We need a small tracked robot base for industrial inspection: tunnels, quarries, plant yards. The buyers are contractors who run their own fleets and pay for every repair, so a crew must be able to change a track, a road wheel or a drive seal on site with hand tools, without opening the sealed body. Plan on 300 a year. I'd like parts and labour to stay under about €4,500 each.

It carries 35 kg of instruments. Their frames already bolt down with M5 nuts made for 6 mm slots, and users want to slide them along at least 400 mm. They also need a 24 V outlet good for 12 A, and CAN. The base has to fit a 650 mm gap and a 780 mm van bay, pass under a 320 mm beam with nothing on top, and weigh under 65 kg so two people can lift it in. Keep 70 mm clear under the belly.

Loaded, it should do 4 km/h on the flat, turn on the spot on concrete, climb 20 degrees and get up a 100 mm kerb. Empty, it should climb 30 degrees. It must also stand loaded on a 30 degree ramp with the power off. Drive power is 600 W in total at 24 V, and I want two hours of mixed driving from a charge. It works outdoors from -20 to 60 °C, sealed to IP67, with an emergency stop that anyone can reach from outside.

# The design

**What the ground and the payload ask**

I take 55 kg for the base, so 90 kg loaded, and allow 6 % of the weight for rolling.

- Loaded on 20°: 90.4 × 9.81 × (0.342 + 0.056) = 353 N.
- Empty on 30°: 55.4 × 9.81 × (0.5 + 0.052) = 300 N.
- Holding, loaded, on 30°: 90.4 × 9.81 × 0.5 = 443 N.
- Bumps: 3 g. Half the loaded weight is 443 N, so one side sees 1.3 kN, possibly on one wheel.

**1. A narrow sealed hull between two track frames**

The hull is 344 mm wide and 625 mm long, with its floor 80 mm above the ground. Each track is 100 mm wide and centred 231 mm from the middle. With 543 mm on the ground and 462 mm between tracks, the base is short enough to turn by skidding.

The hull is welded steel: a 2 mm shell for nose, floor and tail, and 3 mm side walls. A milled aluminium hull would start as a block of about 105 kg, and 300 a year is too few for a large casting die. Steel also lets an ordinary welder repair a dent. The lid is 3 mm aluminium to save mass.

**2. Motors lengthwise, because they don't fit crosswise**

The sprockets share one axis, with 149 mm from the centreline to each bearing housing. A motor with brake and encoder is 133 + 32 + 20 = 185 mm long, before any gearbox. So each motor lies along the wall behind a right-angle gearbox. The space between the motors takes the driver boards, and the battery stands behind them.

**3. Torque at each sprocket**

- Each side has a 300 W brushed motor: 0.95 N·m × 19.7 × 0.92 = 17 N·m. On the 79.5 mm pitch radius, two sides pull 428 N, above both climbing cases.
- At 3,000 rpm the base does 1.27 m/s, or 4.6 km/h.
- A turn on the spot at friction 0.9 asks 887 N × 0.543 m / 4 × 0.9 / 0.462 m = 235 N at each track, or 20.8 N·m with 27 N of rolling resistance. That is over the rating for a short time; the 40 A limit allows 45 N·m.
- The gearing can be driven backwards, so a spring-applied brake sits on each motor. It holds 1.5 × 19.7 = 30 N·m; the ramp asks 17.6.

**4. Keeping track pull off the gearbox**

The sprocket is 44 mm outside the outer drive bearing, and the bearings are 24 mm apart. Track tension of 350 N wraps the sprocket by 113° and loads it with 580 N. With the peak pull of 566 N added, the outer bearing takes about 1,150 × 68 / 24 = 3.3 kN, against a static rating of 6.55 kN for a 6204. A stone that drives the idler in by its 12 mm triples the spring's squeeze and so the 580 N: (1,740 + 566) × 68 / 24 = 6.5 kN, the whole rating. A kerb strike adds to that. The bearing has to grow or the overhang shrink, and the result needs a test. The gearbox only turns the shaft through a key.

The shaft seal runs on a hardened sleeve. Both come out from outside once the track, sprocket and hub are off.

**5. A high front sprocket, and its price**

The sprocket centre is 169.5 mm up at the front, so a 100 mm kerb meets a rising track. A rear sprocket would leave the top run slack when driving forwards, but it would put the drives where the service panel and sockets are. With a front sprocket, forward pull runs over the sprung idler. The 350 N preload exceeds the rated pull of 214 N a side. At the 566 N peak the idler spring yields and the front strand slackens, so tooth jumping needs a test; if it jumps, the current limit has to fall to 40 × 350 / 566 = 25 A.

**6. One wheel, 24 times**

Road wheels, return rollers and idlers are all the same 78 mm disc, in pairs that straddle the track's lugs. That makes 7,200 a year, enough to pay for a die-casting die, and the crew stocks one spare. Each disc has its own sealed 6201 bearing.

The middle two wheel pairs share a rocker that swings 10° each way, which lifts an axle by 90.5 × sin 10° = 16 mm. With four fixed pairs, a stone under a middle wheel would lift the wheels beside it off the ground. Springs at every wheel would soften the ride but add parts to buy and repair. I accept a hard ride.

**7. Track frames that come off from outside**

Each frame is two 5 mm aluminium plates, 44 mm apart, on four M8 screws into blind bosses on the hull wall. Each boss has a 50 mm foot to spread its bending over the 3 mm wall. I estimate 200 MPa there against a yield of 235, which is thin and must be tested. Fatigue at the foot's weld isn't in that figure and has to be worked out; it may call for a thicker wall.

A screw and die spring push the idler along a 55° slide: 69 N/mm × 6 mm = 414 N. The adjustment runs 12 mm in and 16 mm out.

**8. Payload rails over a sealed lid**

Two 20 × 40 slotted rails, 450 mm long, take the users' M5 nuts. Their screw heads lie below the slot floors, so nuts slide past. Channels under the lid stiffen it and hold the rail threads. Foam gaskets are squeezed from 5 mm to 3 mm, with steel shims setting the gap.

**9. Supply, cables and heat**

- A 24 V, 30 Ah lithium iron phosphate battery holds 720 Wh, or 360 W for two hours. A payload drawing 12 A takes 288 W of that and leaves 72 W; rolling on the flat asks 53 N × 1.27 m/s = 67 W before losses and brake coils.
- The drivers' supply follows the left wall and the signal trunk the right. No cable crosses a moving joint.
- Someone the base is driving toward can't reach a stop button on the rear panel, so a second one sits on the nose, its head just behind the front of the tracks. The two are wired in series: one contact of each drops the drive contactor; the other cuts the supply to the bridges' gate drivers and to the brakes, which then close.
- The payload socket has a 15 A breaker and CAN.
- The hull has no fan. At full power each motor turns 15 A × 24 V − 300 W = 60 W into heat, and the still air round it would carry little of that away. So an aluminium saddle, glued to the motor, leads it to the hull wall through 2 mm of filler; metal and filler together cost about 10 K. The driver boards pass heat through filler and an aluminium tray to the floor, and the controller cuts current when motors, bridges or bay air get hot.

**Making**

- Hull, lid, panel, covers, trays, frame and rocker plates: laser-cut, and bent where needed, so no tooling.
- Wheels: die-cast A380, with the bearing seat turned.
- Axles, drive shafts and pivot pins: turned 42CrMo4; drive journals and idler axles ground.
- Bearing housings, sprockets, yokes, hangers and motor saddles: turned or milled 6061.
- Rails: sawn from extruded profile. Gaskets: die-cut foam.
- Bought: tracks, motors, gearboxes, brakes, encoders, bearings, seals, springs, battery, switchgear and connectors.

**Assembly**

1. Fit nuts and bosses to the walls, set the walls on their tabs in the shell, weld and coat.
2. Set the board trays on their studs, the rear one with its power board. Spread filler on each motor's saddle, lower the drive in, push it out through the wall and screw it from outside. Add hub and sprocket.
3. Build the frames with inner wheels and bolt them on.
4. Slide the tracks on sideways, fit the outer wheels, set the tension and fit the covers.
5. Fit the driver and controller boards, nose stop button, wired rear panel and harnesses, then the battery.
6. Close the lid with its 12 screws.

**Service:** a track comes off after three cover screws, the tension screw and six outer wheels. An inner wheel also needs its frame off, by four M8 screws from outside. The inner front wheel passes the sprocket only where a tooth gap faces it; otherwise the sprocket comes off first, by its five screws.

**Check against the brief**

- Width 571 mm (limit 650), length under 700 mm (780), height 287 mm (320): met.
- Mass about 55 kg (limit 65): met. Belly clearance 80 mm (at least 70): met.
- Payload 35 kg: lid and rails to be load-tested. Slots of 450 mm: met, though a nut can't clamp over the 9 mm screw openings.
- Payload outlet, 15 A and CAN: met at room temperature; whether the breaker holds 12 A in a hull at 60 °C is to be tested.
- Drive power 2 × 300 W at 24 V: met.
- 4 km/h: met, 4.6 at rated torque.
- 20° loaded and 30° empty: met on pull; grip to be tested. Loaded on 30° it exceeds rated torque, so it can climb that only briefly.
- Holding on 30°: met on brake torque; grip to be tested.
- Turning on concrete, 100 mm kerb: to be tested.
- Two hours: missed if the payload draws 12 A throughout, which needs a larger battery. With a lighter draw, to be tested.
- IP67: to be tested.
- -20 to 60 °C: missed for lasting full power at 60 °C, where the controller reduces current. The saddles carry the motors' heat to the hull wall; whether the wall sheds it fast enough to keep motors, bridges and bay air cool has to be worked out before release. The battery sits in air warmer than outside, and such packs are commonly limited to 60 °C, so it needs a higher rating or cooling. The cold end is to be tested.
- Emergency stop: met from behind and from in front, with a button at each end. From beside the base, the hand has to go round a moving track, and that reach has to be tried; if it isn't safe, the sides need a button of their own.
- Site repairs with hand tools, without opening the hull: met for track, wheels and drive seal.
- €4,500: not costed; parts and labour have to be priced before release. The untooled sheet hull, the single wheel casting and the bought drives and tracks serve it.

design.py (build123d, millimetres) builds the pieces and their assembly, and ends with product, the parts list, where each made piece names the folder of its shop programs. Its other words: bodies: what moves as one, the first standing still; joins: how the copies of a body hold; joints: a tree, each at 0 in the pose drawn; stops: copies that meet at the end of a range; couples: gears, screws, belts and cables; rolls: how it runs on the floor; springs: their two ends; order: each copy with the way it comes from, and how far; show: about six seconds of the product at work; along: threaded on before the wire is fixed; carries: the load of its use; yearly: how many are made in a year; spec: the ratings, loads, sizes and flows of such a product; drives: what moves each axis; tools: tool points with their payload; harnesses: wires and cables with their ends, holds and runs, cut to length; tolerances: datums, sizes and fits that matter, by piece. Part 1 of 3:

FILE: design.py
"""Skid-steer tracked robot base. The nose points to -y; +x is the robot's left."""
import math

from build123d import *


SIDES = {"left": 1, "right": -1}
CLEAR = {3: 3.4, 4: 4.5, 5: 5.5, 6: 6.6, 8: 9}  # clearance holes, ISO 273
CLINCH_HOLE = {3: 4.2, 4: 5.4, 5: 6.4}

# Hull
HULL_HALF, FLOOR_Z, HULL_TOP = 172, 80, 261
SHELL_T, SIDE_T, FLANGE_W, WELD_GAP = 2, 3, 30, 0.1
DECK_Y, HULL_TOP_HALF = 4, 264
TOP_FRONT, TOP_REAR = DECK_Y - HULL_TOP_HALF, DECK_Y + HULL_TOP_HALF
NOSE_Y, TAIL_Y = -319, 306
NOSE = [(NOSE_Y, 208), (NOSE_Y, 149), (-299, FLOOR_Z)]
TAIL = [(280, FLOOR_Z), (TAIL_Y, 116), (TAIL_Y, 221)]
HULL_LINE = [(TOP_FRONT, HULL_TOP), *NOSE, *TAIL, (TOP_REAR, HULL_TOP)]
SHELL_LINE = [(TOP_FRONT + FLANGE_W, HULL_TOP), *HULL_LINE, (TOP_REAR - FLANGE_W, HULL_TOP)]
WALL_X, INSIDE_Z = HULL_HALF - SIDE_T, FLOOR_Z + SHELL_T
SIDE_LINE = [(HULL_HALF, HULL_TOP - 3 * SIDE_T), (HULL_HALF, HULL_TOP), (HULL_HALF - FLANGE_W, HULL_TOP)]
TAB_L, TAB_PLAY = 30, 0.3  # tabs of the walls lie in notches of the shell
TABS = [((y, FLOOR_Z), 0) for y in (-240, -10, 220)] + [((TAIL_Y, 170), 90)]

# Deck and rails
DECK_W, DECK_L, DECK_T, DECK_R = 336, 520, 3, 8
GASKET_T, GASKET_GAP, SHIM_D = 5, 3, 8  # foam, squeezed by 2 down to a steel shim at each screw
DECK_Z, GASKET_SINK = HULL_TOP + GASKET_GAP, (GASKET_T - GASKET_GAP) / 2
DECK_TOP = DECK_Z + DECK_T
DECK_SIDE_HOLES = [(s * 156, y) for s in (1, -1) for y in (-195, -65, 65, 195)]
DECK_END_HOLES = [(x, y) for y in (-248, 248) for x in (-77, 77)]
DECK_SINK = 9
RAIL_W, RAIL_H, RAIL_L, RAIL_X = 40, 20, 450, 96  # 20 x 40 profile, slot 6, for M5 T-nuts
SLOT_MOUTH, SLOT_LIP, SLOT_W, SLOT_DEPTH, RAIL_CORE = 6.2, 1.8, 11, 6.1, 4.2
RAIL_SCREW_Y, RAIL_SEAT_D, RAIL_SEAT = 143, 9, 12.2  # the screws' heads lie under the slots' floors, so T-nuts slide past
RAIL_HOLES = [(x, y) for y in (-RAIL_SCREW_Y, RAIL_SCREW_Y) for x in (-RAIL_W / 4, RAIL_W / 4)]
RAIL_SCREW_X = [s * RAIL_X + x for s in (1, -1) for x in (-RAIL_W / 4, RAIL_W / 4)]
DECK_RAIL_HOLES = [(x, y) for y in (-RAIL_SCREW_Y, RAIL_SCREW_Y) for x in RAIL_SCREW_X]
CROSS_L, CROSS_LINE = 276, [(20, -15), (20, 0), (-20, 0), (-20, -15)]

# Track and the axes that it runs round, as (y, z)
TRACK_X, TRACK_W, BAND_T, CORD_DEPTH, CLEATS = 231, 100, 6, 3, 33
CLEAT_H, CLEAT_BASE, CLEAT_TOP, CLEAT_PHASE = 10, (25, 93), (10, 80), 0.1  # phase: pitches past the top of the sprocket
LUG_H, LUG_BASE, LUG_TOP = 12, (22, 53), (10, 47)  # flanks of 27 degrees roll into the sprocket without undercut
WHEEL_R, WHEEL_PITCH, SPROCKET_R, TOP_RUN = 39, 181, 76.5, 246
WHEEL_Z = CLEAT_H + BAND_T + WHEEL_R
ROAD = [(-250 + k * WHEEL_PITCH, WHEEL_Z) for k in range(4)]
ROLLER, IDLER, DRIVE = (-34, TOP_RUN - WHEEL_R), (244, TOP_RUN - WHEEL_R), (-257, TOP_RUN - SPROCKET_R)
STATIONS = {"front wheel": ROAD[0], "second wheel": ROAD[1], "third wheel": ROAD[2], "rear wheel": ROAD[3], "return roller": ROLLER, "idler": IDLER}
TRACK_LOOP = [(DRIVE, SPROCKET_R), (ROAD[0], WHEEL_R), (ROAD[3], WHEEL_R), (IDLER, WHEEL_R)]

# Wheel stack, measured outward from the middle of the track
FRAME_HALF, PLATE_T, RING_T, RING_D = 22, 5, 5.5, 17
PLATE_OUT = FRAME_HALF + PLATE_T
WHEEL_BEARING = (12, 32, 10)  # 6201-2RS
BEARING_IN = PLATE_OUT + RING_T
BEARING_OUT = BEARING_IN + WHEEL_BEARING[2]
WHEEL_IN, WHEEL_W, WHEEL_RIM, WHEEL_WEB, WHEEL_FACE = PLATE_OUT + 1, 17, 3.5, 3, 14.5
WHEEL_BOSS_D, WHEEL_EYE = 36, 26
WHEEL_HUB_D, WHEEL_RIBS, WHEEL_RIB_T = 39, 6, 2.5
WHEEL_SEAT, WHEEL_BORE = BEARING_OUT - WHEEL_IN, WHEEL_BEARING[1] - 0.02  # the middle of N7
WHEEL_CLIP = (33.7, 1.3, 1.2)  # DIN 472 32: groove diameter, groove width, thickness; its land is 3.2 wide
AXLE_D, AXLE_SEAT, AXLE_HOLE, AXLE_THREAD = 20, 11.97, 12.2, 14  # the seat is g6 once plated
SPIGOT_D, SPIGOT_L = 11.9, 4.5
AXLE_HALF = BEARING_OUT - 1  # the caps clamp bearings and plates
CAP_D, CAP_T, CAP_NECK, CAP_BORE = 24, 4, 1.5, 8.5
LEAD_IN = 0.5

# Track frame
MOUNTS = [(-150, 112), (-140, 172), (110, 170), (232, 115)]
BOSS_D, BOSS_SPIGOT, BOSS_THREAD, SPACER_D = 25, 16, 18, 18
BOSS_FOOT_D, BOSS_FOOT_T, BOSS_ROOT_R = 50, 6, 2.5  # the foot spreads the boss's bending moment over the hull's wall
BOSS_L, WASHER_T, MOUNT_WASHER_T = TRACK_X - PLATE_OUT - HULL_HALF, 1.6, 4
FRAME_LINE = [(-266, 39, 16), (-238, 39, 16), (-195, 72, 40), (-150, 92, 40), (140, 92, 20), (162, 70, 20), (240, 70, 40), (280, 39, 16), (315, 39, 16), (251, 221, 4), (163, 221, 4),
              (163, 190, 4), (-10, 190, 6), (-18, 224, 16), (-50, 224, 16), (-58, 190, 6), (-170, 190, 15), (-170, 125, 20), (-232, 76, 20), (-266, 72, 16)]
FRAME_WINDOWS = [(-88, 148, 64, 46), (72, 135, 50, 44), (156, 156, 36, 36)]
PIVOT = ((ROAD[1][0] + ROAD[2][0]) / 2, 106)
ROCKER_BAR, ROCKER_STEM, ROCKER_EYE, ROCKER_SWING = 20, 20, 14, 10
STOPS, STOP_PIN_D = [(PIVOT[0] + s * 104, 105) for s in (-1, 1)], 16  # a buffer over each axle of the rocker
SLEEVE_BORE, SLEEVE_D, SLEEVE_L = 15.5, 40, 41  # stretched over its pin
SKID_W, SKID_T, SKID_BORE = 43.4, 18, 21  # lifted lugs slide on it, 4 under the rocker's bars
PIVOT_D, BUSH = 15.95, (16, 18, 12, 24, 1)  # bush: bore, outside, length, flange, flange thickness
HANGER_W, HANGER_TOP, HANGER_BOTTOM, HANGER_STEP, HANGER_RELIEF = 46, 46, -16, 19, 1.3
HANGER_HOLES = [(-12, 34), (12, 34)]

# Tensioner, measured back along its slide from the idler's axle
TENSION_ANGLE, TENSION_RANGE = 55, (-12, 16)  # the slide halves the idler's wrap, and changes the loop by -14 to +19
YOKE_FRONT, YOKE_BACK, YOKE_H, YOKE_W, YOKE_BORE, YOKE_LEAD = 64, 12, 32, 43.6, 12, 0.4
TONGUE_FRONT, TONGUE_H, GUIDE_H, AXLE_PIN = 48, 20, 20.4, (4, 30)
SPRING_BORE, SPRING_FLOOR, SPRING_ROD = 25, 10, 12.5  # for an ISO 10243 die spring
SPRING_FREE, SPRING_L, SPRING_RATE = 51, 45, 69  # 410 N put 350 N in the track; it gives 13 more to a stone
SEAT_D, SEAT_T, SEAT_SPIGOT, SEAT_SOCKET = 24.7, 10, 6, (8.2, 6)
ANCHOR_AT, ANCHOR_FLAT, ANCHOR_FLAT_W, TENSION_SCREW_L, LOCK_NUT_H = 88, 8, 18, 70, 12
SPANNER_WINDOW_AT, SPANNER_WINDOW = 122, (44, 36)

# Side cover
COVER_T, STANDOFF_L = 3, 20
COVER_IN = PLATE_OUT + STANDOFF_L
COVER_LINE = [(-260, 36), (-175, 36, 20), (-64, 99, 30), (136, 99, 30), (229, 36, 20), (320, 36), (282, 178, 12), (196, 178, 22), (190, 215, 14), (-319, 215, 44)]
COVER_NOTCH, ROLLER_NOTCH, ROLLER_NOTCH_Z = 27, 24, 202
COVER_HOLES = [(-200, 86), (-31, 147), (268, 94)]

# Drive line, as distances from the inner face of the housing's flange
DRIVE_BEARING, SEAL = (20, 47, 14), (28, 40, 7)  # 6204-2RS and DIN 3760 AS
HOUSING_FLANGE_D, HOUSING_FLANGE_T, HOUSING_D, HOUSING_L, HOUSING_LIP = 106, 20, 60, 56, 34
HOUSING_X = WALL_X - HOUSING_FLANGE_T
BEARING_Z, SEAL_Z, BEARING_RELIEF = (7, 31), 48, (41, 1)  # seal and sleeve are changed from outside
DRIVE_CLIP = (49.5, 1.85, 1.75)  # DIN 472 47
DRIVE_END_PLAY = 0.2
O_RING, O_GROOVE = (90, 2.5), (90.8, 97.6, 1.9)  # stretched, so that it stays in its groove
HOUSING_PCD, HOUSING_SCREWS, GEARBOX_PCD, HOUSING_THREAD = 76, 6, 90, 12
SHAFT_FROM, SHAFT_TO, SHAFT_STEPS, SHAFT_END_D, SHAFT_SEAT_D, COLLAR_D, SHAFT_THREAD = -40, 93.5, (1, 58), 16.97, 20.01, 26, 14
KEY, KEY_L, KEY_DEPTH, KEY_Z, KEYWAY_TO = 5, 25, 3, (-21, 76), 10.8  # DIN 6885 A 5 x 5
WEAR_Z, WEAR_BORE, WEAR_LEAD = BEARING_Z[1] + DRIVE_BEARING[2], 20.05, (25.3, 3)  # seal sleeve, with the lead-in of ISO 6194
WEAR_L, WEAR_RING, WEAR_GROOVE = 14, (20, 1.5), (22.3, 2.2)
HUB_X, HUB_BORE, HUB_D, HUB_L, HUB_FLANGE_D, HUB_FLANGE_T, HUB_SPIGOT = HOUSING_X + WEAR_Z + WEAR_L, 17, 34, 35, 70, 9, 35.95
SPROCKET_W, SPROCKET_WEB, SPROCKET_DISH, SPROCKET_BORE, SPROCKET_PCD, SPROCKET_SCREWS = 24, 10, 94, 36, 54, 5
TEETH, POCKET_AT, POCKET_R, POCKET_FLANK, TOOTH_R = 10, 67, 9, 10, 2.5  # a seated lug has 0.7 of play at its root, and more on its way in and out
HUB_FACE, SPROCKET_TURN = TRACK_X - SPROCKET_W / 2 - HUB_X, CLEAT_PHASE * 360 / TEETH
END_WASHER_T = 4
GEARBOX, GEARBOX_NECK, RATIO = 80, 70, 19.7
MOTOR_X, MOTOR_Y = HOUSING_X - GEARBOX / 2, DRIVE[0] + GEARBOX_NECK
MOTOR_D, MOTOR_L, MOTOR_FLANGE_T, MOTOR_PILOT, MOTOR_SHAFT, BRUSH_Z = 76, 133, 8, 70, 14, 110
ENCODER_D, ENCODER_L, ENCODER_PCD = 46, 20, 36
BRAKE_D, BRAKE_L, BRAKE_PCD, BRAKE_DISC, BRAKE_DISC_Z, TAIL_D, TAIL_FLAT = 64, 32, 56, (44, 3), 4, 8, 3
ENCODER_Z = MOTOR_L + BRAKE_L
SADDLE_H, SADDLE_L, SADDLE_Z, SADDLE_PAD_T = 40, 100, 20, 2  # leads the motor's heat to the hull's wall

# Battery and trays
BATTERY, BATTERY_Y, PAD_T, PAD_GAP = (260, 140, 150), 80, 4, 3
BATTERY_Z = INSIDE_Z + SHELL_T + PAD_GAP
BATTERY_SOCKET, BATTERY_SOCKET_Z = (40, 12, 20), 85  # shrouded, for an SB50 plug
BATTERY_TRAY_L, BATTERY_TRAY_LINE = 192, [(-134, 18), (-134, 0), (134, 0), (134, 18)]
STRAP_X, STRAP_W, STRAP_STUD = 45, 30, 85
STRAP_H, STRAP_HALF = BATTERY[2] + 2 * PAD_GAP, BATTERY[1] / 2 + 0.5
STRAP_LINE = [(-BATTERY_TRAY_L / 2, 0), (-STRAP_HALF, 0), (-STRAP_HALF, STRAP_H), (STRAP_HALF, STRAP_H), (STRAP_HALF, 0), (BATTERY_TRAY_L / 2, 0)]
BATTERY_STUDS = [(x, y) for x in (STRAP_X, -STRAP_X) for y in (-STRAP_STUD, STRAP_STUD)]
STUD_HOLE, TRAY_T, POST_L, BOARD_T, BOARD_R, BOARD_INSET = 7.5, 3, 6, 1.6, 2, 4.5
TRAY_TOP, BOARD_Z = INSIDE_Z + TRAY_T, INSIDE_Z + POST_L
DRIVER_TRAY, DRIVER_TRAY_STUDS = (-92, 92, -232, -28), [(-80, -220), (80, -220), (-80, -42), (80, -80)]
POWER_TRAY, POWER_TRAY_STUDS = (-139, 139, 179, 274), [(-40, 190), (130, 190), (130, 228), (-130, 228)]
DRIVER_SIZE, DRIVER_AT = (64, 124), [(34, -94), (-34, -94)]
CONTROLLER_SIZE, CONTROLLER_AT = (100, 60), (0, -198)
POWER_SIZE, POWER_AT = (130, 88), (55, 227)
BOARD_TERMINALS = {"minus": (-56, -27), "plus": (-56, -9), "feed": (-56, 9), "drives": (-56, 27)}
BOARD_TERMINAL, TERMINAL_PINS, TERMINAL_HOLE = (12, 6), (4.435, 4.435, 3, 3), 1.85  # the pins of a REDCUBE THR terminal
THERMAL_PAD, BRIDGE_Y = (50, 24, POST_L - TRAY_T), 2  # dispensed; it sets after the board is screwed down, so it doesn't bend it
FUSE_AT, CONTACTOR_AT, FOOT_PITCH, FUSE_POSTS, CONTACTOR_POSTS = (-98, 194), (-81, 228), 62, 30, 22  # their posts stand under the deck's opening
FUSE_H, CONTACTOR, TERMINAL_L, RING_LUG_T = 12, (36, 44, 48), 12, 1.2

# Rear panel
PANEL_Z, PANEL, PANEL_T, PANEL_OPENING = 170, (308, 96), 3, (268, 58)
PANEL_Y = TAIL_Y + GASKET_GAP
PANEL_FACE, SEAL_T, SEAL_GAP = PANEL_Y + PANEL_T, 1, 0.8
PANEL_HOLES = [(x, z) for z in (-39, 39) for x in (-144, -48, 48, 144)]
FITTINGS = {"Main switch": (-74, 40, 30), "Charge socket": (-24, 20, 20), "Emergency stop button": (22, 22, 24),
            "Voltmeter": (68, 28, 18), "Payload socket": (112, 20, 20)}  # x, thread, depth behind the panel's face
FITTING_FLAT, FITTING_PLAY, BUTTON_KEY = 1.2, 0.2, (3.2, 12.9)  # a flat keeps each from turning; the stop button has the notch of IEC 60947-5-1
WALL_FITTINGS = {"Pressure vent": (-119, -14), "Antenna": (-119, 14)}  # both M12 x 1.5
NOSE_STOP_Z = 178  # the second stop button, on the upright face of the nose
SWITCH_POSTS = 20
RECEIVER, RECEIVER_AT = (46, 26, 14), (190, 195)


def outline(points, plane=Plane.XY):
    """A closed outline through (x, y) or (x, y, corner radius)."""
    with BuildSketch(plane) as sketch:
        with BuildLine():
            Polyline(*[p[:2] for p in points], close=True)
        make_face()
        for x, y, radius in (p for p in points if len(p) > 2):
            fillet(sketch.vertices().sort_by_distance((x, y, 0))[0], radius)
    return sketch.sketch


def half_section(points):
    """The section of a round piece, as (radius, z)."""
    return outline(points, Plane.XZ)


def beside(line, distance):
    """The line that runs at a distance to the left of this one."""
    ways = [(Vector(b) - Vector(a)).normalized() for a, b in zip(line, line[1:])]
    lefts = [Vector(-w.Y, w.X) for w in ways]
    moved = [Vector(p) + (a + b) * (distance / (1 + a.dot(b))) for p, a, b in zip(line, [lefts[0], *lefts], [*lefts, lefts[-1]])]
    return [(p.X, p.Y) for p in moved]


def folded(line, t, plane):
    """The section of a bent sheet that lies left of the line; inside radius t."""
    turns = [(Vector(b) - Vector(a)).cross(Vector(c) - Vector(b)).Z > 0 for a, b, c in zip(line, line[1:], line[2:])]
    other = beside(line, t)
    near = [line[0], *[(*p, 2 * t if left else t) for p, left in zip(line[1:], turns)], line[-1]]
    far = [other[0], *[(*p, t if left else 2 * t) for p, left in zip(other[1:], turns)], other[-1]]
    return outline(near + far[::-1], plane)


def polar(centre, radius, angle):
    return centre[0] + radius * math.cos(math.radians(angle)), centre[1] + radius * math.sin(math.radians(angle))


def bolt_circle(diameter, count, start=0):
    return [polar((0, 0), diameter / 2, start + k * 360 / count) for k in range(count)]


HOUSING_HOLES, GEARBOX_HOLES = bolt_circle(HOUSING_PCD, HOUSING_SCREWS), bolt_circle(GEARBOX_PCD, 4, 45)
SPROCKET_HOLES, ENCODER_HOLES = bolt_circle(SPROCKET_PCD, SPROCKET_SCREWS, 270), bolt_circle(ENCODER_PCD, 2)
BRAKE_HOLES, ANCHOR = bolt_circle(BRAKE_PCD, 3, 30), polar(IDLER, -ANCHOR_AT, TENSION_ANGLE)
UP, DOWN = (Align.CENTER, Align.CENTER, Align.MIN), (Align.CENTER, Align.CENTER, Align.MAX)


# ---------------------------------------------------------------- hull

def make_hull_shell():
    stop_hole = Pos(0, NOSE_STOP_Z) * keyed_section("Emergency stop button", FITTING_PLAY)
    with BuildPart() as shell:
        extrude(folded(SHELL_LINE, SHELL_T, Plane.YZ), HULL_HALF, both=True)
        with Locations(*[(x, DECK_Y + y, HULL_TOP) for x, y in DECK_END_HOLES]):
            Hole(CLINCH_HOLE[4] / 2, SHELL_T)
        with BuildSketch(Plane.XZ.offset(-TAIL_Y)):
            with Locations((0, PANEL_Z)):
                RectangleRounded(*PANEL_OPENING, 6)
                with Locations(*PANEL_HOLES):
                    Circle(CLINCH_HOLE[4] / 2)
        extrude(amount=SHELL_T, mode=Mode.SUBTRACT)
        with BuildSketch(Plane.XZ.offset(-NOSE_Y)):
            add(stop_hole)
        extrude(amount=-SHELL_T, mode=Mode.SUBTRACT)
        with BuildSketch(Plane.YZ.offset(WALL_X), Plane.YZ.offset(-HULL_HALF)):
            with Locations(*[Location(at, turn) for at, turn in TABS]):
                Rectangle(TAB_L + TAB_PLAY, 4 * SHELL_T)
        extrude(amount=SIDE_T, mode=Mode.SUBTRACT)
    return shell.part


def make_left_hull_side():
    front, rear, under = TOP_FRONT + FLANGE_W + WELD_GAP, TOP_REAR - FLANGE_W - WELD_GAP, HULL_TOP - SHELL_T - WELD_GAP
    corners = beside(SHELL_LINE, SHELL_T + WELD_GAP)[1:-1]
    root, relief = HULL_TOP - 2 * SIDE_T, HULL_TOP - 3 * SIDE_T
    top = [(rear + SIDE_T, under), (rear + SIDE_T, relief, 1.4), (rear, relief, 1.4), (rear, root),  # the seam's weld fills these bend reliefs
           (front, root), (front, relief, 1.4), (front - SIDE_T, relief, 1.4), (front - SIDE_T, under)]
    with BuildPart() as side:
        extrude(outline([(*p, SHELL_T) for p in corners] + top, Plane.YZ.offset(WALL_X)), SIDE_T, dir=(1, 0, 0))
        extrude(folded(SIDE_LINE, SIDE_T, Plane.XZ.offset(-front)), rear - front, dir=(0, 1, 0))
        with BuildSketch(Plane.YZ.offset(WALL_X)):
            with Locations(*[Location(at, turn) for at, turn in TABS]):
                Rectangle(TAB_L, 2 * SHELL_T, align=(Align.CENTER, Align.MIN))
        extrude(amount=SIDE_T)
        with Locations(*[(x, DECK_Y + y, HULL_TOP) for x, y in DECK_SIDE_HOLES if x > 0]):
            Hole(CLINCH_HOLE[4] / 2, SIDE_T)
        with BuildSketch(Plane.YZ.offset(WALL_X)):
            with Locations(DRIVE):
                Circle(HOUSING_D / 2 + 0.25)
                with Locations(*HOUSING_HOLES):
                    Circle(CLEAR[6] / 2)
            with Locations(*MOUNTS):
                Circle(BOSS_SPIGOT / 2 + 0.1)
        extrude(amount=SIDE_T, mode=Mode.SUBTRACT)
    return side.part


def make_right_hull_side():
    with BuildPart() as side:
        add(make_left_hull_side())
        mirror(about=Plane.YZ, mode=Mode.REPLACE)
    return side.part


def make_frame_boss():
    r, s, foot = BOSS_D / 2, BOSS_SPIGOT / 2, BOSS_FOOT_D / 2
    section = [(0, -SIDE_T), (s - LEAD_IN, -SIDE_T), (s, LEAD_IN - SIDE_T), (s, 0), (foot, 0), (foot, BOSS_FOOT_T - LEAD_IN), (foot - LEAD_IN, BOSS_FOOT_T),
               (r, BOSS_FOOT_T, BOSS_ROOT_R), (r, BOSS_L - LEAD_IN), (r - LEAD_IN, BOSS_L), (0, BOSS_L)]
    with BuildPart() as boss:
        revolve(half_section(section))  # a tight fillet weld with a leg of 3 runs round the foot
        with Locations((0, 0, BOSS_L)):
            Hole(4, BOSS_THREAD)  # M8, blind so that the hull stays tight
    return boss.part


def make_deck():
    with BuildPart() as deck:
        with BuildSketch():
            RectangleRounded(DECK_W, DECK_L, DECK_R)
        extrude(amount=DECK_T)
        with Locations(*[(x, y, DECK_T) for x, y in DECK_SIDE_HOLES + DECK_END_HOLES]):
            CounterSinkHole(CLEAR[4] / 2, DECK_SINK / 2, counter_sink_angle=90)
        with Locations(*DECK_RAIL_HOLES):
            Hole(CLEAR[5] / 2)
    return deck.part


def make_deck_gasket():
    with BuildPart() as gasket:
        with BuildSketch():
            RectangleRounded(DECK_W - 3, DECK_L - 3, DECK_R)
            RectangleRounded(2 * (HULL_HALF - FLANGE_W + 2), 2 * (HULL_TOP_HALF - FLANGE_W + 2), DECK_R, mode=Mode.SUBTRACT)
            with Locations(*DECK_SIDE_HOLES, *DECK_END_HOLES):
                Circle(SHIM_D / 2 - 0.2, mode=Mode.SUBTRACT)  # grips its shim
        extrude(amount=GASKET_T)
    return gasket.part


def make_rail():
    h, mouth, wide = RAIL_H / 2, SLOT_MOUTH / 2, SLOT_W / 2
    lip, floor, floor_half = h - SLOT_LIP, h - SLOT_DEPTH, 2.8
    half_slot = [(h + 1, mouth), (lip, mouth), (lip, wide), (floor + wide - floor_half, wide), (floor, floor_half)]
    half_void = [(floor_half, -lip), (floor_half, -SLOT_DEPTH), (SLOT_DEPTH, -floor_half), (SLOT_DEPTH, floor_half), (floor_half, SLOT_DEPTH), (floor_half, lip)]
    slot = outline(half_slot + [(x, -y) for x, y in half_slot[::-1]])
    void = outline(half_void + [(-x, -y) for x, y in half_void])
    with BuildPart() as rail:
        with BuildSketch(Plane.XZ) as profile:
            RectangleRounded(RAIL_W, RAIL_H, 1.5)
            add(void, mode=Mode.SUBTRACT)
            for x, outward in ((h, 0), (-h, 180)):
                with Locations((x, 0)):
                    Circle(RAIL_CORE / 2, mode=Mode.SUBTRACT)
                    with PolarLocations(0, 3, outward - 90, 270):
                        add(slot, mode=Mode.SUBTRACT)
            lips = [v for v in profile.vertices() if abs(abs(v.Y) - mouth) < 0.01 or abs(abs(abs(v.X) - h) - mouth) < 0.01]
            fillet(lips, 0.4)
        extrude(amount=RAIL_L / 2, both=True)
        with Locations(*[(x, y, h) for x, y in RAIL_HOLES]):
            CounterBoreHole(CLEAR[5] / 2, RAIL_SEAT_D / 2, RAIL_SEAT)
    return rail.part


def make_crossmember():
    with BuildPart() as member:
        extrude(folded(CROSS_LINE, SHELL_T, Plane.YZ), CROSS_L / 2, both=True)
        with Locations(*[(x, 0) for x in RAIL_SCREW_X]):
            Hole(CLINCH_HOLE[5] / 2)
    return member.part


def keyed_section(name, play=0):
    """A fitting's barrel where it passes the panel."""
    r = FITTINGS[name][1] / 2 + play
    with BuildSketch() as section:
        Circle(r)
        if name == "Emergency stop button":
            Rectangle(BUTTON_KEY[0] + 2 * (play - FITTING_PLAY), BUTTON_KEY[1] + play - FITTING_PLAY, align=(Align.CENTER, Align.MIN))
        else:
            with Locations((0, r)):
                Rectangle(2 * r, 2 * FITTING_FLAT, mode=Mode.SUBTRACT)
    return section.sketch


def make_rear_panel():
    with BuildPart() as panel:
        with BuildSketch():
            RectangleRounded(*PANEL, DECK_R)
            with Locations(*PANEL_HOLES):
                Circle(CLEAR[4] / 2, mode=Mode.SUBTRACT)
            for name, (x, _, _) in FITTINGS.items():
                add(Pos(-x, 0) * keyed_section(name, FITTING_PLAY), mode=Mode.SUBTRACT)
            with Locations(*[(-x, z) for x, z in WALL_FITTINGS.values()]):
                Circle(6 + FITTING_PLAY, mode=Mode.SUBTRACT)
        extrude(amount=PANEL_T)
    return panel.part


def make_panel_gasket():
    with BuildPart() as gasket:
        with BuildSketch():
            RectangleRounded(*PANEL, DECK_R)
            RectangleRounded(*PANEL_OPENING, 6, mode=Mode.SUBTRACT)
            with Locations(*PANEL_HOLES):
                Circle(SHIM_D / 2 - 0.2, mode=Mode.SUBTRACT)  # grips its shim
        extrude(amount=GASKET_T)
    return gasket.part


# ---------------------------------------------------------------- track and running gear

def track_arcs():
    """For each wheel that the track wraps: centre, radius, and the angles at which it runs on and off."""
    off = [math.degrees(math.atan2(b[1] - a[1], b[0] - a[0]) - math.acos((ra - rb) / math.dist(a, b)))
           for (a, ra), (b, rb) in zip(TRACK_LOOP, TRACK_LOOP[1:] + TRACK_LOOP[:1])]
    return [(centre, r, on, on + (leaves - on) % 360) for (centre, r), on, leaves in zip(TRACK_LOOP, off[-1:] + off, off)]


def track_outline(out):
    arcs = track_arcs()
    with BuildSketch() as sketch:
        with BuildLine():
            for (centre, r, on, off), (following, next_r, _, _) in zip(arcs, arcs[1:] + arcs[:1]):
                ThreePointArc(*[polar(centre, r + out, angle) for angle in (on, (on + off) / 2, off)])
                Line(polar(centre, r + out, off), polar(following, next_r + out, off))
        make_face()
    return sketch.sketch


def cleat_places():
    """Even steps along the cords, from the top of the sprocket; z points out of the loop from its inner face."""
    arcs, spans = track_arcs(), []
    for (centre, r, on, off), (following, next_r, _, _) in zip(arcs, arcs[1:] + arcs[:1]):
        spans.append((math.radians(off - on) * (r + CORD_DEPTH), math.dist(polar(centre, r, off), polar(following, next_r, off))))
    pitch, places = sum(map(sum, spans)) / CLEATS, []
    for k in range(CLEATS):
        run, i = (k + CLEAT_PHASE) * pitch, 0
        while run > sum(spans[i]):
            run, i = run - sum(spans[i]), i + 1
        centre, r, on, off = arcs[i]
        angle = on + (off - on) * min(run / spans[i][0], 1)
        at = polar(polar(centre, r, angle), max(run - spans[i][0], 0), angle + 90)
        places.append(Plane(at, x_dir=polar((0, 0), 1, angle + 90), z_dir=polar((0, 0), 1, angle)).location)
    return places


def tapered_block(base, top, z0, z1, root):
    """A cleat or lug from z0 to z1, with its flanks carried on into the band by root."""
    grow = root / abs(z1 - z0)
    low = z0 - (z1 - z0) * grow
    with BuildPart() as block:
        for b, t, plane, mode in zip(base, top, (Plane.XZ, Plane.YZ), (Mode.ADD, Mode.INTERSECT)):
            foot = (b + (b - t) * grow) / 2
            extrude(outline([(-foot, low), (foot, low), (t / 2, z1), (-t / 2, z1)], plane), TRACK_W, both=True, mode=mode)
    return block.part


def make_track():
    # A track maker's endless belt, built round on a drum with its cords at CORD_DEPTH; drawn as it runs
    cleat = tapered_block(CLEAT_BASE, CLEAT_TOP, BAND_T, BAND_T + CLEAT_H, 2.5)
    lug = tapered_block(LUG_BASE, LUG_TOP, 0, -LUG_H, 1)
    with BuildPart() as track:
        extrude(track_outline(BAND_T), TRACK_W / 2, both=True)
        extrude(track_outline(0), TRACK_W / 2, both=True, mode=Mode.SUBTRACT)
        with Locations(*cleat_places()):
            add(cleat)
            add(lug)
    return track.part


def wheel_casting():
    """The disc as it leaves the die, parted at the crown of its tread, with a solid hub."""
    r, rim, back, hub, boss = WHEEL_R, WHEEL_R - WHEEL_RIM, WHEEL_FACE - WHEEL_WEB, WHEEL_HUB_D / 2, WHEEL_BOSS_D / 2
    section = [(0, 0), (hub, 0, 0.5), (hub + 0.6, back, 1.5), (rim - 0.6, back, 1.5), (rim, 0, 0.5), (r - 0.2, 0, 1), (r, WHEEL_W / 2), (r - 0.2, WHEEL_W, 1),
               (rim, WHEEL_W, 0.5), (rim - 0.4, WHEEL_FACE, 1), (boss + 0.3, WHEEL_FACE, 0.8), (boss, WHEEL_W, 0.5), (0, WHEEL_W)]
    t = WHEEL_RIB_T / 2
    with BuildPart() as rib:
        extrude(outline([(0.3 - t, 2), (t - 0.3, 2), (t + 0.2, back + 1), (-t - 0.2, back + 1)], Plane.YZ.offset(hub - 1)), rim - hub + 2, dir=(1, 0, 0))
    with BuildPart() as disc:
        revolve(half_section(section))
        with PolarLocations(0, WHEEL_RIBS):
            add(rib.part)
    return disc.part


def make_wheel():
    seat, groove, clip = WHEEL_BORE / 2, WHEEL_CLIP[0] / 2, WHEEL_SEAT - WHEEL_BEARING[2]
    bore = [(0, 0), (seat + 0.3, 0), (seat, 0.3), (seat, clip - WHEEL_CLIP[1]), (groove, clip - WHEEL_CLIP[1]), (groove, clip), (seat, clip),
            (seat, WHEEL_SEAT), (WHEEL_EYE / 2, WHEEL_SEAT), (WHEEL_EYE / 2, WHEEL_W), (0, WHEEL_W)]
    with BuildPart() as wheel:
        add(wheel_casting())
        revolve(half_section(bore), mode=Mode.SUBTRACT)
    return wheel.part


def stepped_section(d, half, end_d, end):
    """A bar with a shoulder and a chamfered smaller end on both sides."""
    upper = [(d / 2, half - LEAD_IN), (d / 2 - LEAD_IN, half), (end_d / 2, half), (end_d / 2, end - LEAD_IN), (end_d / 2 - LEAD_IN, end), (0, end)]
    return half_section([(r, -z) for r, z in upper[::-1]] + upper)


def tapped_bar(d, end_d, end):
    with BuildPart() as bar:
        revolve(stepped_section(d, FRAME_HALF, end_d, end))
        with Locations((0, 0, end), (0, 0, -end)):
            Hole(4, AXLE_THREAD)  # M8
    return bar.part


def make_axle():
    return tapped_bar(AXLE_D, AXLE_SEAT, AXLE_HALF)


def make_idler_axle():
    with BuildPart() as axle:
        Cylinder(AXLE_SEAT / 2, 2 * AXLE_HALF)
        chamfer(axle.edges().filter_by(GeomType.CIRCLE), LEAD_IN)
        with Locations((0, 0, AXLE_HALF), (0, 0, -AXLE_HALF)):
            Hole(4, AXLE_THREAD)  # M8
        with Locations(Plane.XZ):
            Hole(AXLE_PIN[0] / 2)  # pinned to the yoke, which takes the screws' torque
    return axle.part


def make_pivot_pin():
    return tapped_bar(PIVOT_D, SPIGOT_D, FRAME_HALF + SPIGOT_L)


def make_tension_anchor():
    with BuildPart() as anchor:
        add(tapped_bar(AXLE_D, SPIGOT_D, FRAME_HALF + SPIGOT_L))
        with BuildSketch(Plane.YZ.offset(-ANCHOR_FLAT)):
            Rectangle(AXLE_D, ANCHOR_FLAT_W)  # seat of the lock nut
        extrude(amount=-AXLE_D, mode=Mode.SUBTRACT)
        with Locations(Plane.YZ):
            Hole(4)  # M8
    return anchor.part


def make_frame_spacer():
    with BuildPart() as spacer:
        revolve(stepped_section(SPACER_D, FRAME_HALF, SPIGOT_D, FRAME_HALF + SPIGOT_L))
        Hole(CLEAR[8] / 2)
    return spacer.part


def make_stop_pin():
    with BuildPart() as pin:
        revolve(stepped_section(STOP_PIN_D, FRAME_HALF, SPIGOT_D, FRAME_HALF + SPIGOT_L))
    return pin.part


def ring(bore, outside, length):
    with BuildPart() as part:
        with BuildSketch():
            Circle(outside / 2)
            Circle(bore / 2, mode=Mode.SUBTRACT)
        extrude(amount=length)
    return part.part


def make_stop_sleeve():
    return ring(SLEEVE_BORE, SLEEVE_D, SLEEVE_L)


def make_spacer_ring():
    return ring(AXLE_HOLE, RING_D, RING_T)


def make_axle_cap():
    with BuildPart() as cap:
        revolve(half_section([(CAP_BORE / 2, 0), (RING_D / 2, 0), (RING_D / 2, CAP_NECK), (CAP_D / 2, CAP_NECK), (CAP_D / 2, CAP_T - LEAD_IN), (CAP_D / 2 - LEAD_IN, CAP_T), (CAP_BORE / 2, CAP_T)]))
    return cap.part


def make_frame_plate():
    with BuildPart() as plate:
        with BuildSketch():
            add(outline(FRAME_LINE))
            with Locations((PIVOT[0], PIVOT[1] - 10)):
                SlotCenterToCenter(20, 2 * ROCKER_EYE + 6, rotation=90, mode=Mode.SUBTRACT)
            with Locations(ROAD[0], ROAD[3], ROLLER, ANCHOR, *MOUNTS, *STOPS):
                Circle(AXLE_HOLE / 2, mode=Mode.SUBTRACT)
            with Locations(polar(IDLER, TENSION_RANGE[0], TENSION_ANGLE)):
                RectangleRounded(2 * TONGUE_FRONT, GUIDE_H, 2.5, rotation=TENSION_ANGLE, mode=Mode.SUBTRACT)
            with Locations(polar(IDLER, -SPANNER_WINDOW_AT, TENSION_ANGLE)):
                RectangleRounded(*SPANNER_WINDOW, 8, rotation=TENSION_ANGLE, mode=Mode.SUBTRACT)
            with Locations(PIVOT), Locations(*HANGER_HOLES):
                Circle(CLEAR[8] / 2, mode=Mode.SUBTRACT)
            for y, z, length, height in FRAME_WINDOWS:
                with Locations((y, z)):
                    RectangleRounded(length, height, 12, mode=Mode.SUBTRACT)
        extrude(amount=PLATE_T)
        with Locations(*COVER_HOLES):
            Hole(2.5)  # M5
    return plate.part


def make_rocker_plate():
    drop = PIVOT[1] - WHEEL_Z
    eyes = [(0, 0), (-WHEEL_PITCH / 2, -drop), (WHEEL_PITCH / 2, -drop)]
    with BuildPart() as plate:
        with BuildSketch() as shape:
            with Locations((0, -drop)):
                Rectangle(WHEEL_PITCH, ROCKER_BAR)
            Rectangle(ROCKER_STEM, drop, align=(Align.CENTER, Align.MAX))
            fillet([v for v in shape.vertices() if abs(v.X) < ROCKER_STEM and v.Y < -1], 3)
            with Locations(*eyes):
                Circle(ROCKER_EYE)
                Circle(AXLE_HOLE / 2, mode=Mode.SUBTRACT)
        extrude(amount=PLATE_T)
    return plate.part


def make_rocker_skid():
    with BuildPart() as skid:
        with BuildSketch() as shape:
            with Locations((0, SKID_T / 2 - ROCKER_EYE)):
                Rectangle(WHEEL_PITCH, SKID_T)
            with GridLocations(WHEEL_PITCH, 0, 2, 1):
                Circle(ROCKER_EYE)
            fillet([v for v in shape.vertices() if abs(v.Y - SKID_T + ROCKER_EYE) < 0.01 and abs(v.X) < WHEEL_PITCH / 2], 10)
        extrude(amount=SKID_W / 2, both=True)
        with GridLocations(WHEEL_PITCH, 0, 2, 1):
            Hole(SKID_BORE / 2)
    return skid.part


def make_hanger():
    with BuildPart() as hanger:
        with BuildSketch():
            with Locations((0, (HANGER_TOP + HANGER_BOTTOM) / 2)):
                RectangleRounded(HANGER_W, HANGER_TOP - HANGER_BOTTOM, 3)
        extrude(amount=FRAME_HALF, both=True)
        with Locations((0, HANGER_STEP, FRAME_HALF), (0, HANGER_STEP, -FRAME_HALF)):  # room for the bushes' flanges
            Box(2 * HANGER_W, 60, 2 * HANGER_RELIEF, align=(Align.CENTER, Align.MAX, Align.CENTER), mode=Mode.SUBTRACT)
        Hole(BUSH[1] / 2)
        chamfer([e for e in hanger.edges().filter_by(GeomType.CIRCLE) if abs(e.radius - BUSH[1] / 2) < 0.01], LEAD_IN)
        with Locations(*HANGER_HOLES):
            Hole(CLEAR[8] / 2)
    return hanger.part


def yoke_outline(front, height):
    with BuildSketch() as shape:
        with Locations(((YOKE_BACK - front) / 2, 0)):
            RectangleRounded(front + YOKE_BACK, height, 3)
    return shape.sketch


def make_tension_yoke():
    with BuildPart() as yoke:
        extrude(yoke_outline(YOKE_FRONT, YOKE_H), YOKE_W / 2, both=True)
        extrude(yoke_outline(TONGUE_FRONT, TONGUE_H), PLATE_OUT, both=True)  # the tongues run in the frame
        Hole(YOKE_BORE / 2)
        with Locations(Plane.YZ.offset(-YOKE_FRONT)):
            Hole(SPRING_BORE / 2, YOKE_FRONT - SPRING_FLOOR)
        chamfer([e for e in yoke.edges().filter_by(GeomType.CIRCLE) if e.radius > 4 and abs(e.arc_center.X + SPRING_FLOOR) > 1], YOKE_LEAD)
        with Locations(Plane.XZ):
            Hole(AXLE_PIN[0] / 2)
    return yoke.part


def make_spring_seat():
    r, rod, top = SEAT_D / 2, SPRING_ROD / 2, SEAT_T + SEAT_SPIGOT
    with BuildPart() as seat:
        revolve(half_section([(0, 0), (r - LEAD_IN, 0), (r, LEAD_IN), (r, SEAT_T - LEAD_IN), (r - LEAD_IN, SEAT_T), (rod, SEAT_T), (rod, top - LEAD_IN), (rod - LEAD_IN, top), (0, top)]))
        Hole(SEAT_SOCKET[0] / 2, SEAT_SOCKET[1])  # the tension screw's tip bears on its floor
    return seat.part


def make_side_cover():
    with BuildPart() as cover:
        with BuildSketch() as shape:
            add(outline(COVER_LINE))
            with Locations(ROAD[0], ROAD[3]):
                Circle(COVER_NOTCH, mode=Mode.SUBTRACT)
            with Locations(ROAD[3]):
                Rectangle(40, 40, align=(Align.MIN, Align.MAX), mode=Mode.SUBTRACT)
            fillet([v for v in shape.vertices() for axle in (ROAD[0], ROAD[3]) if abs(math.dist((v.X, v.Y), axle) - COVER_NOTCH) < 0.01 and abs(v.Y - WHEEL_Z) > 1], 2)
            with Locations((ROLLER[0], ROLLER_NOTCH_Z + 15)):
                SlotCenterToCenter(30, 2 * ROLLER_NOTCH, rotation=90, mode=Mode.SUBTRACT)
            fillet([v for v in shape.vertices().group_by(Axis.Y)[-1] if abs(v.X - ROLLER[0]) < ROLLER_NOTCH + 1], 12)
            with Locations(*COVER_HOLES):
                Circle(CLEAR[5] / 2, mode=Mode.SUBTRACT)
        extrude(amount=COVER_T)
    return cover.part


# ---------------------------------------------------------------- drive line

def make_bearing_housing():
    bore, groove, shoulder, clip = DRIVE_BEARING[1] / 2, DRIVE_CLIP[0] / 2, BEARING_Z[1] + DRIVE_BEARING[2], BEARING_Z[0] - DRIVE_END_PLAY
    flange, face, nose, seal = HOUSING_FLANGE_D / 2, HOUSING_FLANGE_T, HOUSING_D / 2, SEAL[1] / 2
    section = [(bore + 1, 0), (flange - LEAD_IN, 0), (flange, LEAD_IN), (flange, face - LEAD_IN), (flange - LEAD_IN, face),
               (nose, face), (nose, HOUSING_L - 1), (nose - 1, HOUSING_L), (seal + LEAD_IN, HOUSING_L), (seal, SEAL_Z + SEAL[2]), (seal, SEAL_Z), (HOUSING_LIP / 2, SEAL_Z),
               (HOUSING_LIP / 2, shoulder + BEARING_RELIEF[1]), (BEARING_RELIEF[0] / 2, shoulder + BEARING_RELIEF[1]), (BEARING_RELIEF[0] / 2, shoulder), (bore, shoulder),
               (bore, clip), (groove, clip), (groove, clip - DRIVE_CLIP[1]), (bore, clip - DRIVE_CLIP[1]), (bore, 1)]
    with BuildPart() as housing:
        revolve(half_section(section))
        with BuildSketch(Plane.XY.offset(face)):
            Circle(O_GROOVE[1] / 2)
            Circle(O_GROOVE[0] / 2, mode=Mode.SUBTRACT)
        extrude(amount=-O_GROOVE[2], mode=Mode.SUBTRACT)
        with Locations(*[(x, y, face) for x, y in HOUSING_HOLES], *GEARBOX_HOLES):
            Hole(3, HOUSING_THREAD)  # M6, blind
    return housing.part


def make_drive_shaft():
    end, seat, collar = SHAFT_END_D / 2, SHAFT_SEAT_D / 2, COLLAR_D / 2
    (inner, outer), first, second = SHAFT_STEPS, BEARING_Z[0] + DRIVE_BEARING[2], BEARING_Z[1]
    section = [(0, SHAFT_FROM), (end - 1, SHAFT_FROM), (end, SHAFT_FROM + 1), (end, inner, 0.4), (seat - 0.4, inner), (seat, inner + 1), (seat, first), (collar, first),
               (collar, second), (seat, second), (seat, outer - 1), (seat - 0.4, outer), (end, outer, 0.4), (end, SHAFT_TO - 1), (end - 1, SHAFT_TO), (0, SHAFT_TO)]
    with BuildPart() as shaft:
        revolve(half_section(section))
        with BuildSketch(Plane.ZX.offset(HUB_BORE / 2 - KEY_DEPTH)):
            with Locations(*[(z, 0) for z in KEY_Z]):
                SlotOverall(KEY_L, KEY)
        extrude(amount=KEY, mode=Mode.SUBTRACT)
        with Locations((0, 0, SHAFT_TO)):
            Hole(3, SHAFT_THREAD)  # M6
    return shaft.part


def make_seal_sleeve():
    bore, land, groove = WEAR_BORE / 2, SEAL[0] / 2, WEAR_GROOVE[0] / 2
    with BuildPart() as sleeve:
        revolve(half_section([(groove, 0), (land, 0), (land, WEAR_L - WEAR_LEAD[1]), (WEAR_LEAD[0] / 2, WEAR_L), (bore, WEAR_L), (bore, WEAR_GROOVE[1]), (groove, WEAR_GROOVE[1])]))
    return sleeve.part


def make_sprocket_hub():
    bore, neck, flange, spigot, back = HUB_BORE / 2, HUB_D / 2, HUB_FLANGE_D / 2, HUB_SPIGOT / 2, HUB_FACE - HUB_FLANGE_T
    section = [(bore + LEAD_IN, 0), (neck - LEAD_IN, 0), (neck, LEAD_IN), (neck, back, 1), (flange - LEAD_IN, back), (flange, back + LEAD_IN), (flange, HUB_FACE - LEAD_IN),
               (flange - LEAD_IN, HUB_FACE), (spigot, HUB_FACE), (spigot, HUB_L - 1), (spigot - 1, HUB_L), (bore, HUB_L), (bore, LEAD_IN)]
    with BuildPart() as hub:
        revolve(half_section(section))
        Box(KEY, KEYWAY_TO, HUB_L, align=(Align.CENTER, Align.MIN, Align.MIN), mode=Mode.SUBTRACT)
        with Locations(*SPROCKET_HOLES):
            Hole(3)  # M6
    return hub.part


def make_motor_saddle():
    with BuildPart() as saddle:
        with BuildSketch():
            Rectangle(WALL_X - SADDLE_PAD_T - MOTOR_X, SADDLE_H, align=(Align.MIN, Align.CENTER))
            Circle(MOTOR_D / 2 + 0.02, mode=Mode.SUBTRACT)
        extrude(amount=SADDLE_L)
    return saddle.part


def sprocket_outline():
    x, y = polar((0, POCKET_AT), POCKET_R, -POCKET_FLANK)
    wide, top = polar((x, y), 2 * POCKET_R, 90 - POCKET_FLANK)
    with BuildSketch() as pocket:
        with BuildLine():
            Polyline((x, y), (wide, top), (-wide, top), (-x, y))
            ThreePointArc((-x, y), (0, POCKET_AT - POCKET_R), (x, y))
        make_face()
    with BuildSketch() as disc:
        Circle(SPROCKET_R)
        with PolarLocations(0, TEETH):
            add(pocket.sketch, mode=Mode.SUBTRACT)
        fillet([v for v in disc.vertices() if math.hypot(v.X, v.Y) > SPROCKET_R - 0.01 and abs(v.Y) > 1], TOOTH_R)
    return disc.sketch


def make_sprocket():
    r, w, web, dish, bore = SPROCKET_R + 1, SPROCKET_W, SPROCKET_WEB, SPROCKET_DISH / 2, SPROCKET_BORE / 2
    section = [(bore, LEAD_IN), (bore + LEAD_IN, 0), (r - 2, 0), (r, 2), (r, w - 2), (r - 2, w), (dish + 2, w), (dish, web), (bore + LEAD_IN, web), (bore, web - LEAD_IN)]
    with BuildPart() as sprocket:
        revolve(half_section(section))
        extrude(sprocket_outline(), w, dir=(0, 0, 1), mode=Mode.INTERSECT)
        with Locations(*SPROCKET_HOLES):
            Hole(CLEAR[6] / 2)
    return sprocket.part


# ---------------------------------------------------------------- trays and boards

def make_battery_tray():
    with BuildPart() as tray:
        extrude(folded(BATTERY_TRAY_LINE, SHELL_T, Plane.XZ), BATTERY_TRAY_L / 2, both=True)
        with Locations(*BATTERY_STUDS):
            Hole(STUD_HOLE / 2)
    return tray.part


def make_battery_strap():
    with BuildPart() as strap:
        extrude(folded(STRAP_LINE, SHELL_T, Plane.YZ), STRAP_W / 2, both=True)
        with Locations((0, -STRAP_STUD), (0, STRAP_STUD)):
            Hole(STUD_HOLE / 2)
    return strap.part


def slab(width, length, thickness, radius=3):
    with BuildPart() as part:
        with BuildSketch():
            RectangleRounded(width, length, radius)
        extrude(amount=thickness)
    return part.part


def make_battery_pad():
    return slab(BATTERY[0] - 10, BATTERY[1] - 10, PAD_T)


def make_strap_pad():
    return slab(STRAP_W, BATTERY[1] - 10, PAD_T)


def board_holes(size, at=(0, 0)):
    return [(at[0] + i * (size[0] / 2 - BOARD_INSET), at[1] + j * (size[1] / 2 - BOARD_INSET)) for i in (-1, 1) for j in (-1, 1)]


FRONT_POSTS = [p for at in DRIVER_AT for p in board_holes(DRIVER_SIZE, at)] + board_holes(CONTROLLER_SIZE, CONTROLLER_AT)
REAR_POSTS = board_holes(POWER_SIZE, POWER_AT)
FEET = [(x + s * FOOT_PITCH / 2, y) for x, y in (FUSE_AT, CONTACTOR_AT) for s in (-1, 1)]


def board_tray(limits, studs, posts, feet=()):
    x0, x1, y0, y1 = limits
    with BuildPart() as tray:
        with BuildSketch():
            with Locations(((x0 + x1) / 2, (y0 + y1) / 2)):
                RectangleRounded(x1 - x0, y1 - y0, 5)
            for places, d in ((studs, STUD_HOLE), (posts, CLINCH_HOLE[3]), (feet, 5)):
                for place in places:
                    with Locations(place):
                        Circle(d / 2, mode=Mode.SUBTRACT)
        extrude(amount=TRAY_T)
    return tray.part


def make_driver_tray():
    return board_tray(DRIVER_TRAY, DRIVER_TRAY_STUDS, FRONT_POSTS)


def make_power_tray():
    return board_tray(POWER_TRAY, POWER_TRAY_STUDS, REAR_POSTS, FEET)


def bare_board(size):
    with BuildPart() as board:
        add(slab(*size, BOARD_T, BOARD_R))
        with Locations(*board_holes(size)):
            Hole(1.6)
    return board.part


def make_driver_board():
    return bare_board(DRIVER_SIZE)


def make_controller_board():
    return bare_board(CONTROLLER_SIZE)


def make_power_board():
    with BuildPart() as board:
        add(bare_board(POWER_SIZE))
        with Locations(*BOARD_TERMINALS.values()), GridLocations(*TERMINAL_PINS):
            Hole(TERMINAL_HOLE / 2)
    return board.part


# ---------------------------------------------------------------- bought parts

def socket_screw(d, length, head, key, top):
    with BuildPart() as screw:
        revolve(half_section([(0, -length), (d / 2 - 0.1 * d, -length), (d / 2, 0.1 * d - length), *head, (0, top)]))
        with BuildSketch(Plane.XY.offset(top)):
            RegularPolygon(key / 2, 6, major_radius=False)
        extrude(amount=-0.7 * key, mode=Mode.SUBTRACT)
    return screw.part


def cap_screw(d, length):
    head, key = {3: (5.5, 2.5), 5: (8.5, 4), 6: (10, 5), 8: (13, 6)}[d]
    return socket_screw(d, length, [(d / 2, 0), (head / 2, 0), (head / 2, 0.9 * d), (head / 2 - 0.1 * d, d)], key, d)


def button_screw(d, length):
    head, key = {4: (7.6, 2.5), 5: (9.5, 3)}[d]
    return socket_screw(d, length, [(d / 2, 0), (head / 2, 0), (head / 2, 0.1 * d), (0.36 * head, 0.42 * d, d / 2), (0.6 * key, 0.55 * d)], key, 0.55 * d)


def countersunk_screw(d, length):
    return socket_screw(d, length, [(d / 2, -0.62 * d), (1.12 * d, 0)], 2.5, 0)

def hexagon(flats, height, bore=0):
    with BuildPart() as part:
        with BuildSketch():
            RegularPolygon(flats / 2, 6, major_radius=False)
        extrude(amount=height)
        if bore:
            Hole(bore / 2)
    return part.part


def lock_nut(d):
    flats, height, total = {5: (8, 4.7, 6.2), 6: (10, 5.2, 7), 8: (13, 6.8, 9.2)}[d]
    with BuildPart() as nut:
        add(hexagon(flats, height))
        Cylinder(0.44 * flats, total, align=UP)
        Hole(d / 2)
    return nut.part


def make_tension_screw():
    with BuildPart() as screw:
        add(hexagon(13, 5.3))
        Cylinder(4, TENSION_SCREW_L, align=DOWN)
    return screw.part


def make_cover_standoff():
    with BuildPart() as standoff:
        add(hexagon(10, STANDOFF_L))
        Cylinder(2.5, 6, align=DOWN)
        with Locations((0, 0, STANDOFF_L)):
            Hole(2.5, 10)
    return standoff.part


def blind_nut(d):
    with BuildPart() as nut:
        revolve(half_section([(d / 2, -1.4), (CLINCH_HOLE[d] / 2, -1.4), (CLINCH_HOLE[d] / 2, 0), (d / 2 + 2, 0), (d / 2 + 2, 2.7), (d / 2 + 0.8, 2.7),
                              (d / 2 + 0.8, 10), (0, 10), (0, 9), (d / 2, 9)]))
    return nut.part


def stud(d, length):
    with BuildPart() as part:
        Cylinder(d / 2, length, align=UP)
        chamfer(part.edges().sort_by(Axis.Z)[-1], 0.6)
    return part.part


def make_weld_stud():
    with BuildPart() as part:
        add(stud(5, 12))
        Cylinder(3.25, 0.8, align=UP)
    return part.part


def make_flange_nut():
    with BuildPart() as nut:
        add(hexagon(8, 5))
        revolve(half_section([(0, 0), (5.9, 0), (5.9, 1), (3.5, 1.9), (0, 1.9)]))
        Hole(2.5)
    return nut.part


def bearing_rings(bore, outside, width):
    race = bore + 0.32 * (outside - bore)
    with BuildPart() as outer:
        add(ring(race + 0.6, outside, width))
        chamfer(outer.edges().filter_by(GeomType.CIRCLE).group_by(SortBy.RADIUS)[-1], 0.3)
    return ring(bore, race, width), outer.part


def circlip(groove, _, thickness):
    with BuildPart() as clip:
        with BuildSketch():
            Circle(groove / 2)
            Circle(0.41 * groove, mode=Mode.SUBTRACT)
            Rectangle(groove / 4, groove, align=(Align.CENTER, Align.MIN), mode=Mode.SUBTRACT)
        extrude(amount=thickness)
    return clip.part


def make_shaft_seal():
    shaft, bore, width = SEAL[0] / 2, SEAL[1] / 2 + 0.1, SEAL[2]  # fitted with its main lip toward the water
    with BuildPart() as seal:
        revolve(half_section([(bore, 0), (bore, width), (shaft - 0.1, width), (shaft - 0.1, width - 0.6), (shaft + 1, 4.5), (shaft - 0.2, 2), (shaft + 1, 1),
                              (shaft + 2.5, 1), (shaft + 2.5, 5), (bore - 1.5, 5), (bore - 1.5, 0)]))
    return seal.part


def o_ring(bore, cord):
    with BuildPart() as part:
        Torus((bore + cord) / 2, cord / 2)
    return part.part


def make_bush():
    bore, outside, length, flange, t = BUSH
    tight = outside / 2 + 0.02
    with BuildPart() as bush:
        revolve(half_section([(bore / 2, t - length), (tight, t - length), (tight, 0), (flange / 2, 0), (flange / 2, t), (bore / 2, t)]))
    return bush.part


def make_key():
    with BuildPart() as key:
        with BuildSketch(Plane.ZX.offset(HUB_BORE / 2 - KEY_DEPTH)):
            SlotOverall(KEY_L, KEY)
        extrude(amount=KEY)
    return key.part


# The gearbox and the motor lie along z from their common flange; the output points to +x.
OUTPUT_PLANE = Plane((0, 0, -GEARBOX_NECK), x_dir=(0, 1, 0), z_dir=(1, 0, 0))


def make_gearbox():
    with BuildPart() as case:
        Box(GEARBOX, GEARBOX, GEARBOX_NECK + GEARBOX / 2, align=DOWN)
        fillet(case.edges().filter_by(Axis.X).group_by(Axis.Z)[0], 8)
        with BuildSketch(OUTPUT_PLANE.offset(GEARBOX / 2)):
            Circle(DRIVE_BEARING[1] / 2 - 0.02)  # pilot
        extrude(amount=3)
        chamfer(case.edges().sort_by(Axis.X)[-1], LEAD_IN)
        with Locations(OUTPUT_PLANE):
            Hole(15.05)
            Cylinder(30, 20.2, mode=Mode.SUBTRACT)
            with Locations(*GEARBOX_HOLES):
                Hole(CLEAR[6] / 2)
        Hole(MOTOR_PILOT / 2, 3.5)
        Hole(13.05, GEARBOX_NECK - 25)
        with Locations((0, 0, -20)):
            Cylinder(17, 8.2, mode=Mode.SUBTRACT)
        with Locations(*GEARBOX_HOLES):
            Hole(2.5, 11)
    return case.part


def make_gearbox_output():
    with BuildPart() as output:
        Cylinder(15, GEARBOX)
        Cylinder(29, 20)
        Hole(HUB_BORE / 2)
        Box(KEY, KEYWAY_TO, GEARBOX, align=(Align.CENTER, Align.MIN, Align.CENTER), mode=Mode.SUBTRACT)
    return output.part


def make_gearbox_input():
    tip = 29.5 - GEARBOX_NECK
    with BuildPart() as pinion:
        revolve(half_section([(0, tip), (13, tip), (13, -24), (16.5, -24), (16.5, -16), (13, -16), (13, -5), (0, -5)]))
        Hole(MOTOR_SHAFT / 2, 32)
        Box(KEY, 9.3, 32, align=(Align.CENTER, Align.MIN, Align.MAX), mode=Mode.SUBTRACT)
    return pinion.part


def make_motor_stator():
    r = MOTOR_D / 2
    section = [(7.05, -3), (MOTOR_PILOT / 2 - LEAD_IN, -3), (MOTOR_PILOT / 2 - 0.02, -2.5), (MOTOR_PILOT / 2 - 0.02, 0), (r, 0), (r, MOTOR_L, 3), (4.05, MOTOR_L), (4.05, MOTOR_L - 10),
               (r - 4, MOTOR_L - 10), (r - 4, 92), (25.6, 92), (25.6, 22), (r - 4, 22), (r - 4, 10), (7.05, 10)]  # end shields, can and magnets
    with BuildPart() as stator:
        with BuildSketch():
            RectangleRounded(GEARBOX, GEARBOX, 8)
            Circle(r - 1, mode=Mode.SUBTRACT)
            with Locations(*GEARBOX_HOLES):
                Circle(CLEAR[5] / 2, mode=Mode.SUBTRACT)
        extrude(amount=MOTOR_FLANGE_T)
        revolve(half_section(section))
        with Locations((0, 0, BRUSH_Z)), PolarLocations(24, 2):
            Box(21.6, 8, 10)  # brushes
        with Locations(*[(x, y, MOTOR_L) for x, y in BRAKE_HOLES]):
            Hole(1.5, 9)
    return stator.part


def make_motor_rotor():
    shaft = MOTOR_SHAFT / 2
    section = [(0, -30), (shaft, -30), (shaft, 10.1), (10, 10.1), (10, 14), (21, 14, 3), (21, 22), (25, 22), (25, 92), (21, 92), (21, 100, 3),
               (13, 100), (13, MOTOR_L - 10.1), (TAIL_D / 2, MOTOR_L - 10.1), (TAIL_D / 2, ENCODER_Z + 10), (0, ENCODER_Z + 10)]  # shaft, armature, commutator and tail
    with BuildPart() as rotor:
        revolve(half_section(section))
        with Locations((0, TAIL_FLAT, MOTOR_L + 1)):  # this flat drives the brake disc
            Box(TAIL_D, TAIL_D, 2 * BRAKE_L, align=(Align.CENTER, Align.MIN, Align.MIN), mode=Mode.SUBTRACT)
        with Locations((0, 0, -8)):
            Box(KEY, 9, 20, align=(Align.CENTER, Align.MIN, Align.MAX))
    return rotor.part


def make_brake():
    with BuildPart() as brake:
        add(ring(18, BRAKE_D, BRAKE_L))  # coil, springs and armature
        with Locations((0, 0, BRAKE_DISC_Z - 0.1)):
            Cylinder(BRAKE_DISC[0] / 2 + 1, BRAKE_DISC[1] + 0.2, align=UP, mode=Mode.SUBTRACT)
        with Locations(*BRAKE_HOLES):
            Hole(CLEAR[3] / 2)
        with Locations(*[(x, y, BRAKE_L) for x, y in ENCODER_HOLES]):
            Hole(1.5, 7)
    return brake.part


def make_brake_disc():
    with BuildPart() as disc:
        Cylinder(BRAKE_DISC[0] / 2, BRAKE_DISC[1], align=UP)
        Cylinder(8, 10, align=UP)
        with BuildSketch():
            Circle(TAIL_D / 2 + 0.01)
            with Locations((0, TAIL_FLAT + 0.01)):
                Rectangle(TAIL_D, TAIL_D, align=(Align.CENTER, Align.MIN), mode=Mode.SUBTRACT)
        extrude(amount=10, mode=Mode.SUBTRACT)
    return disc.part
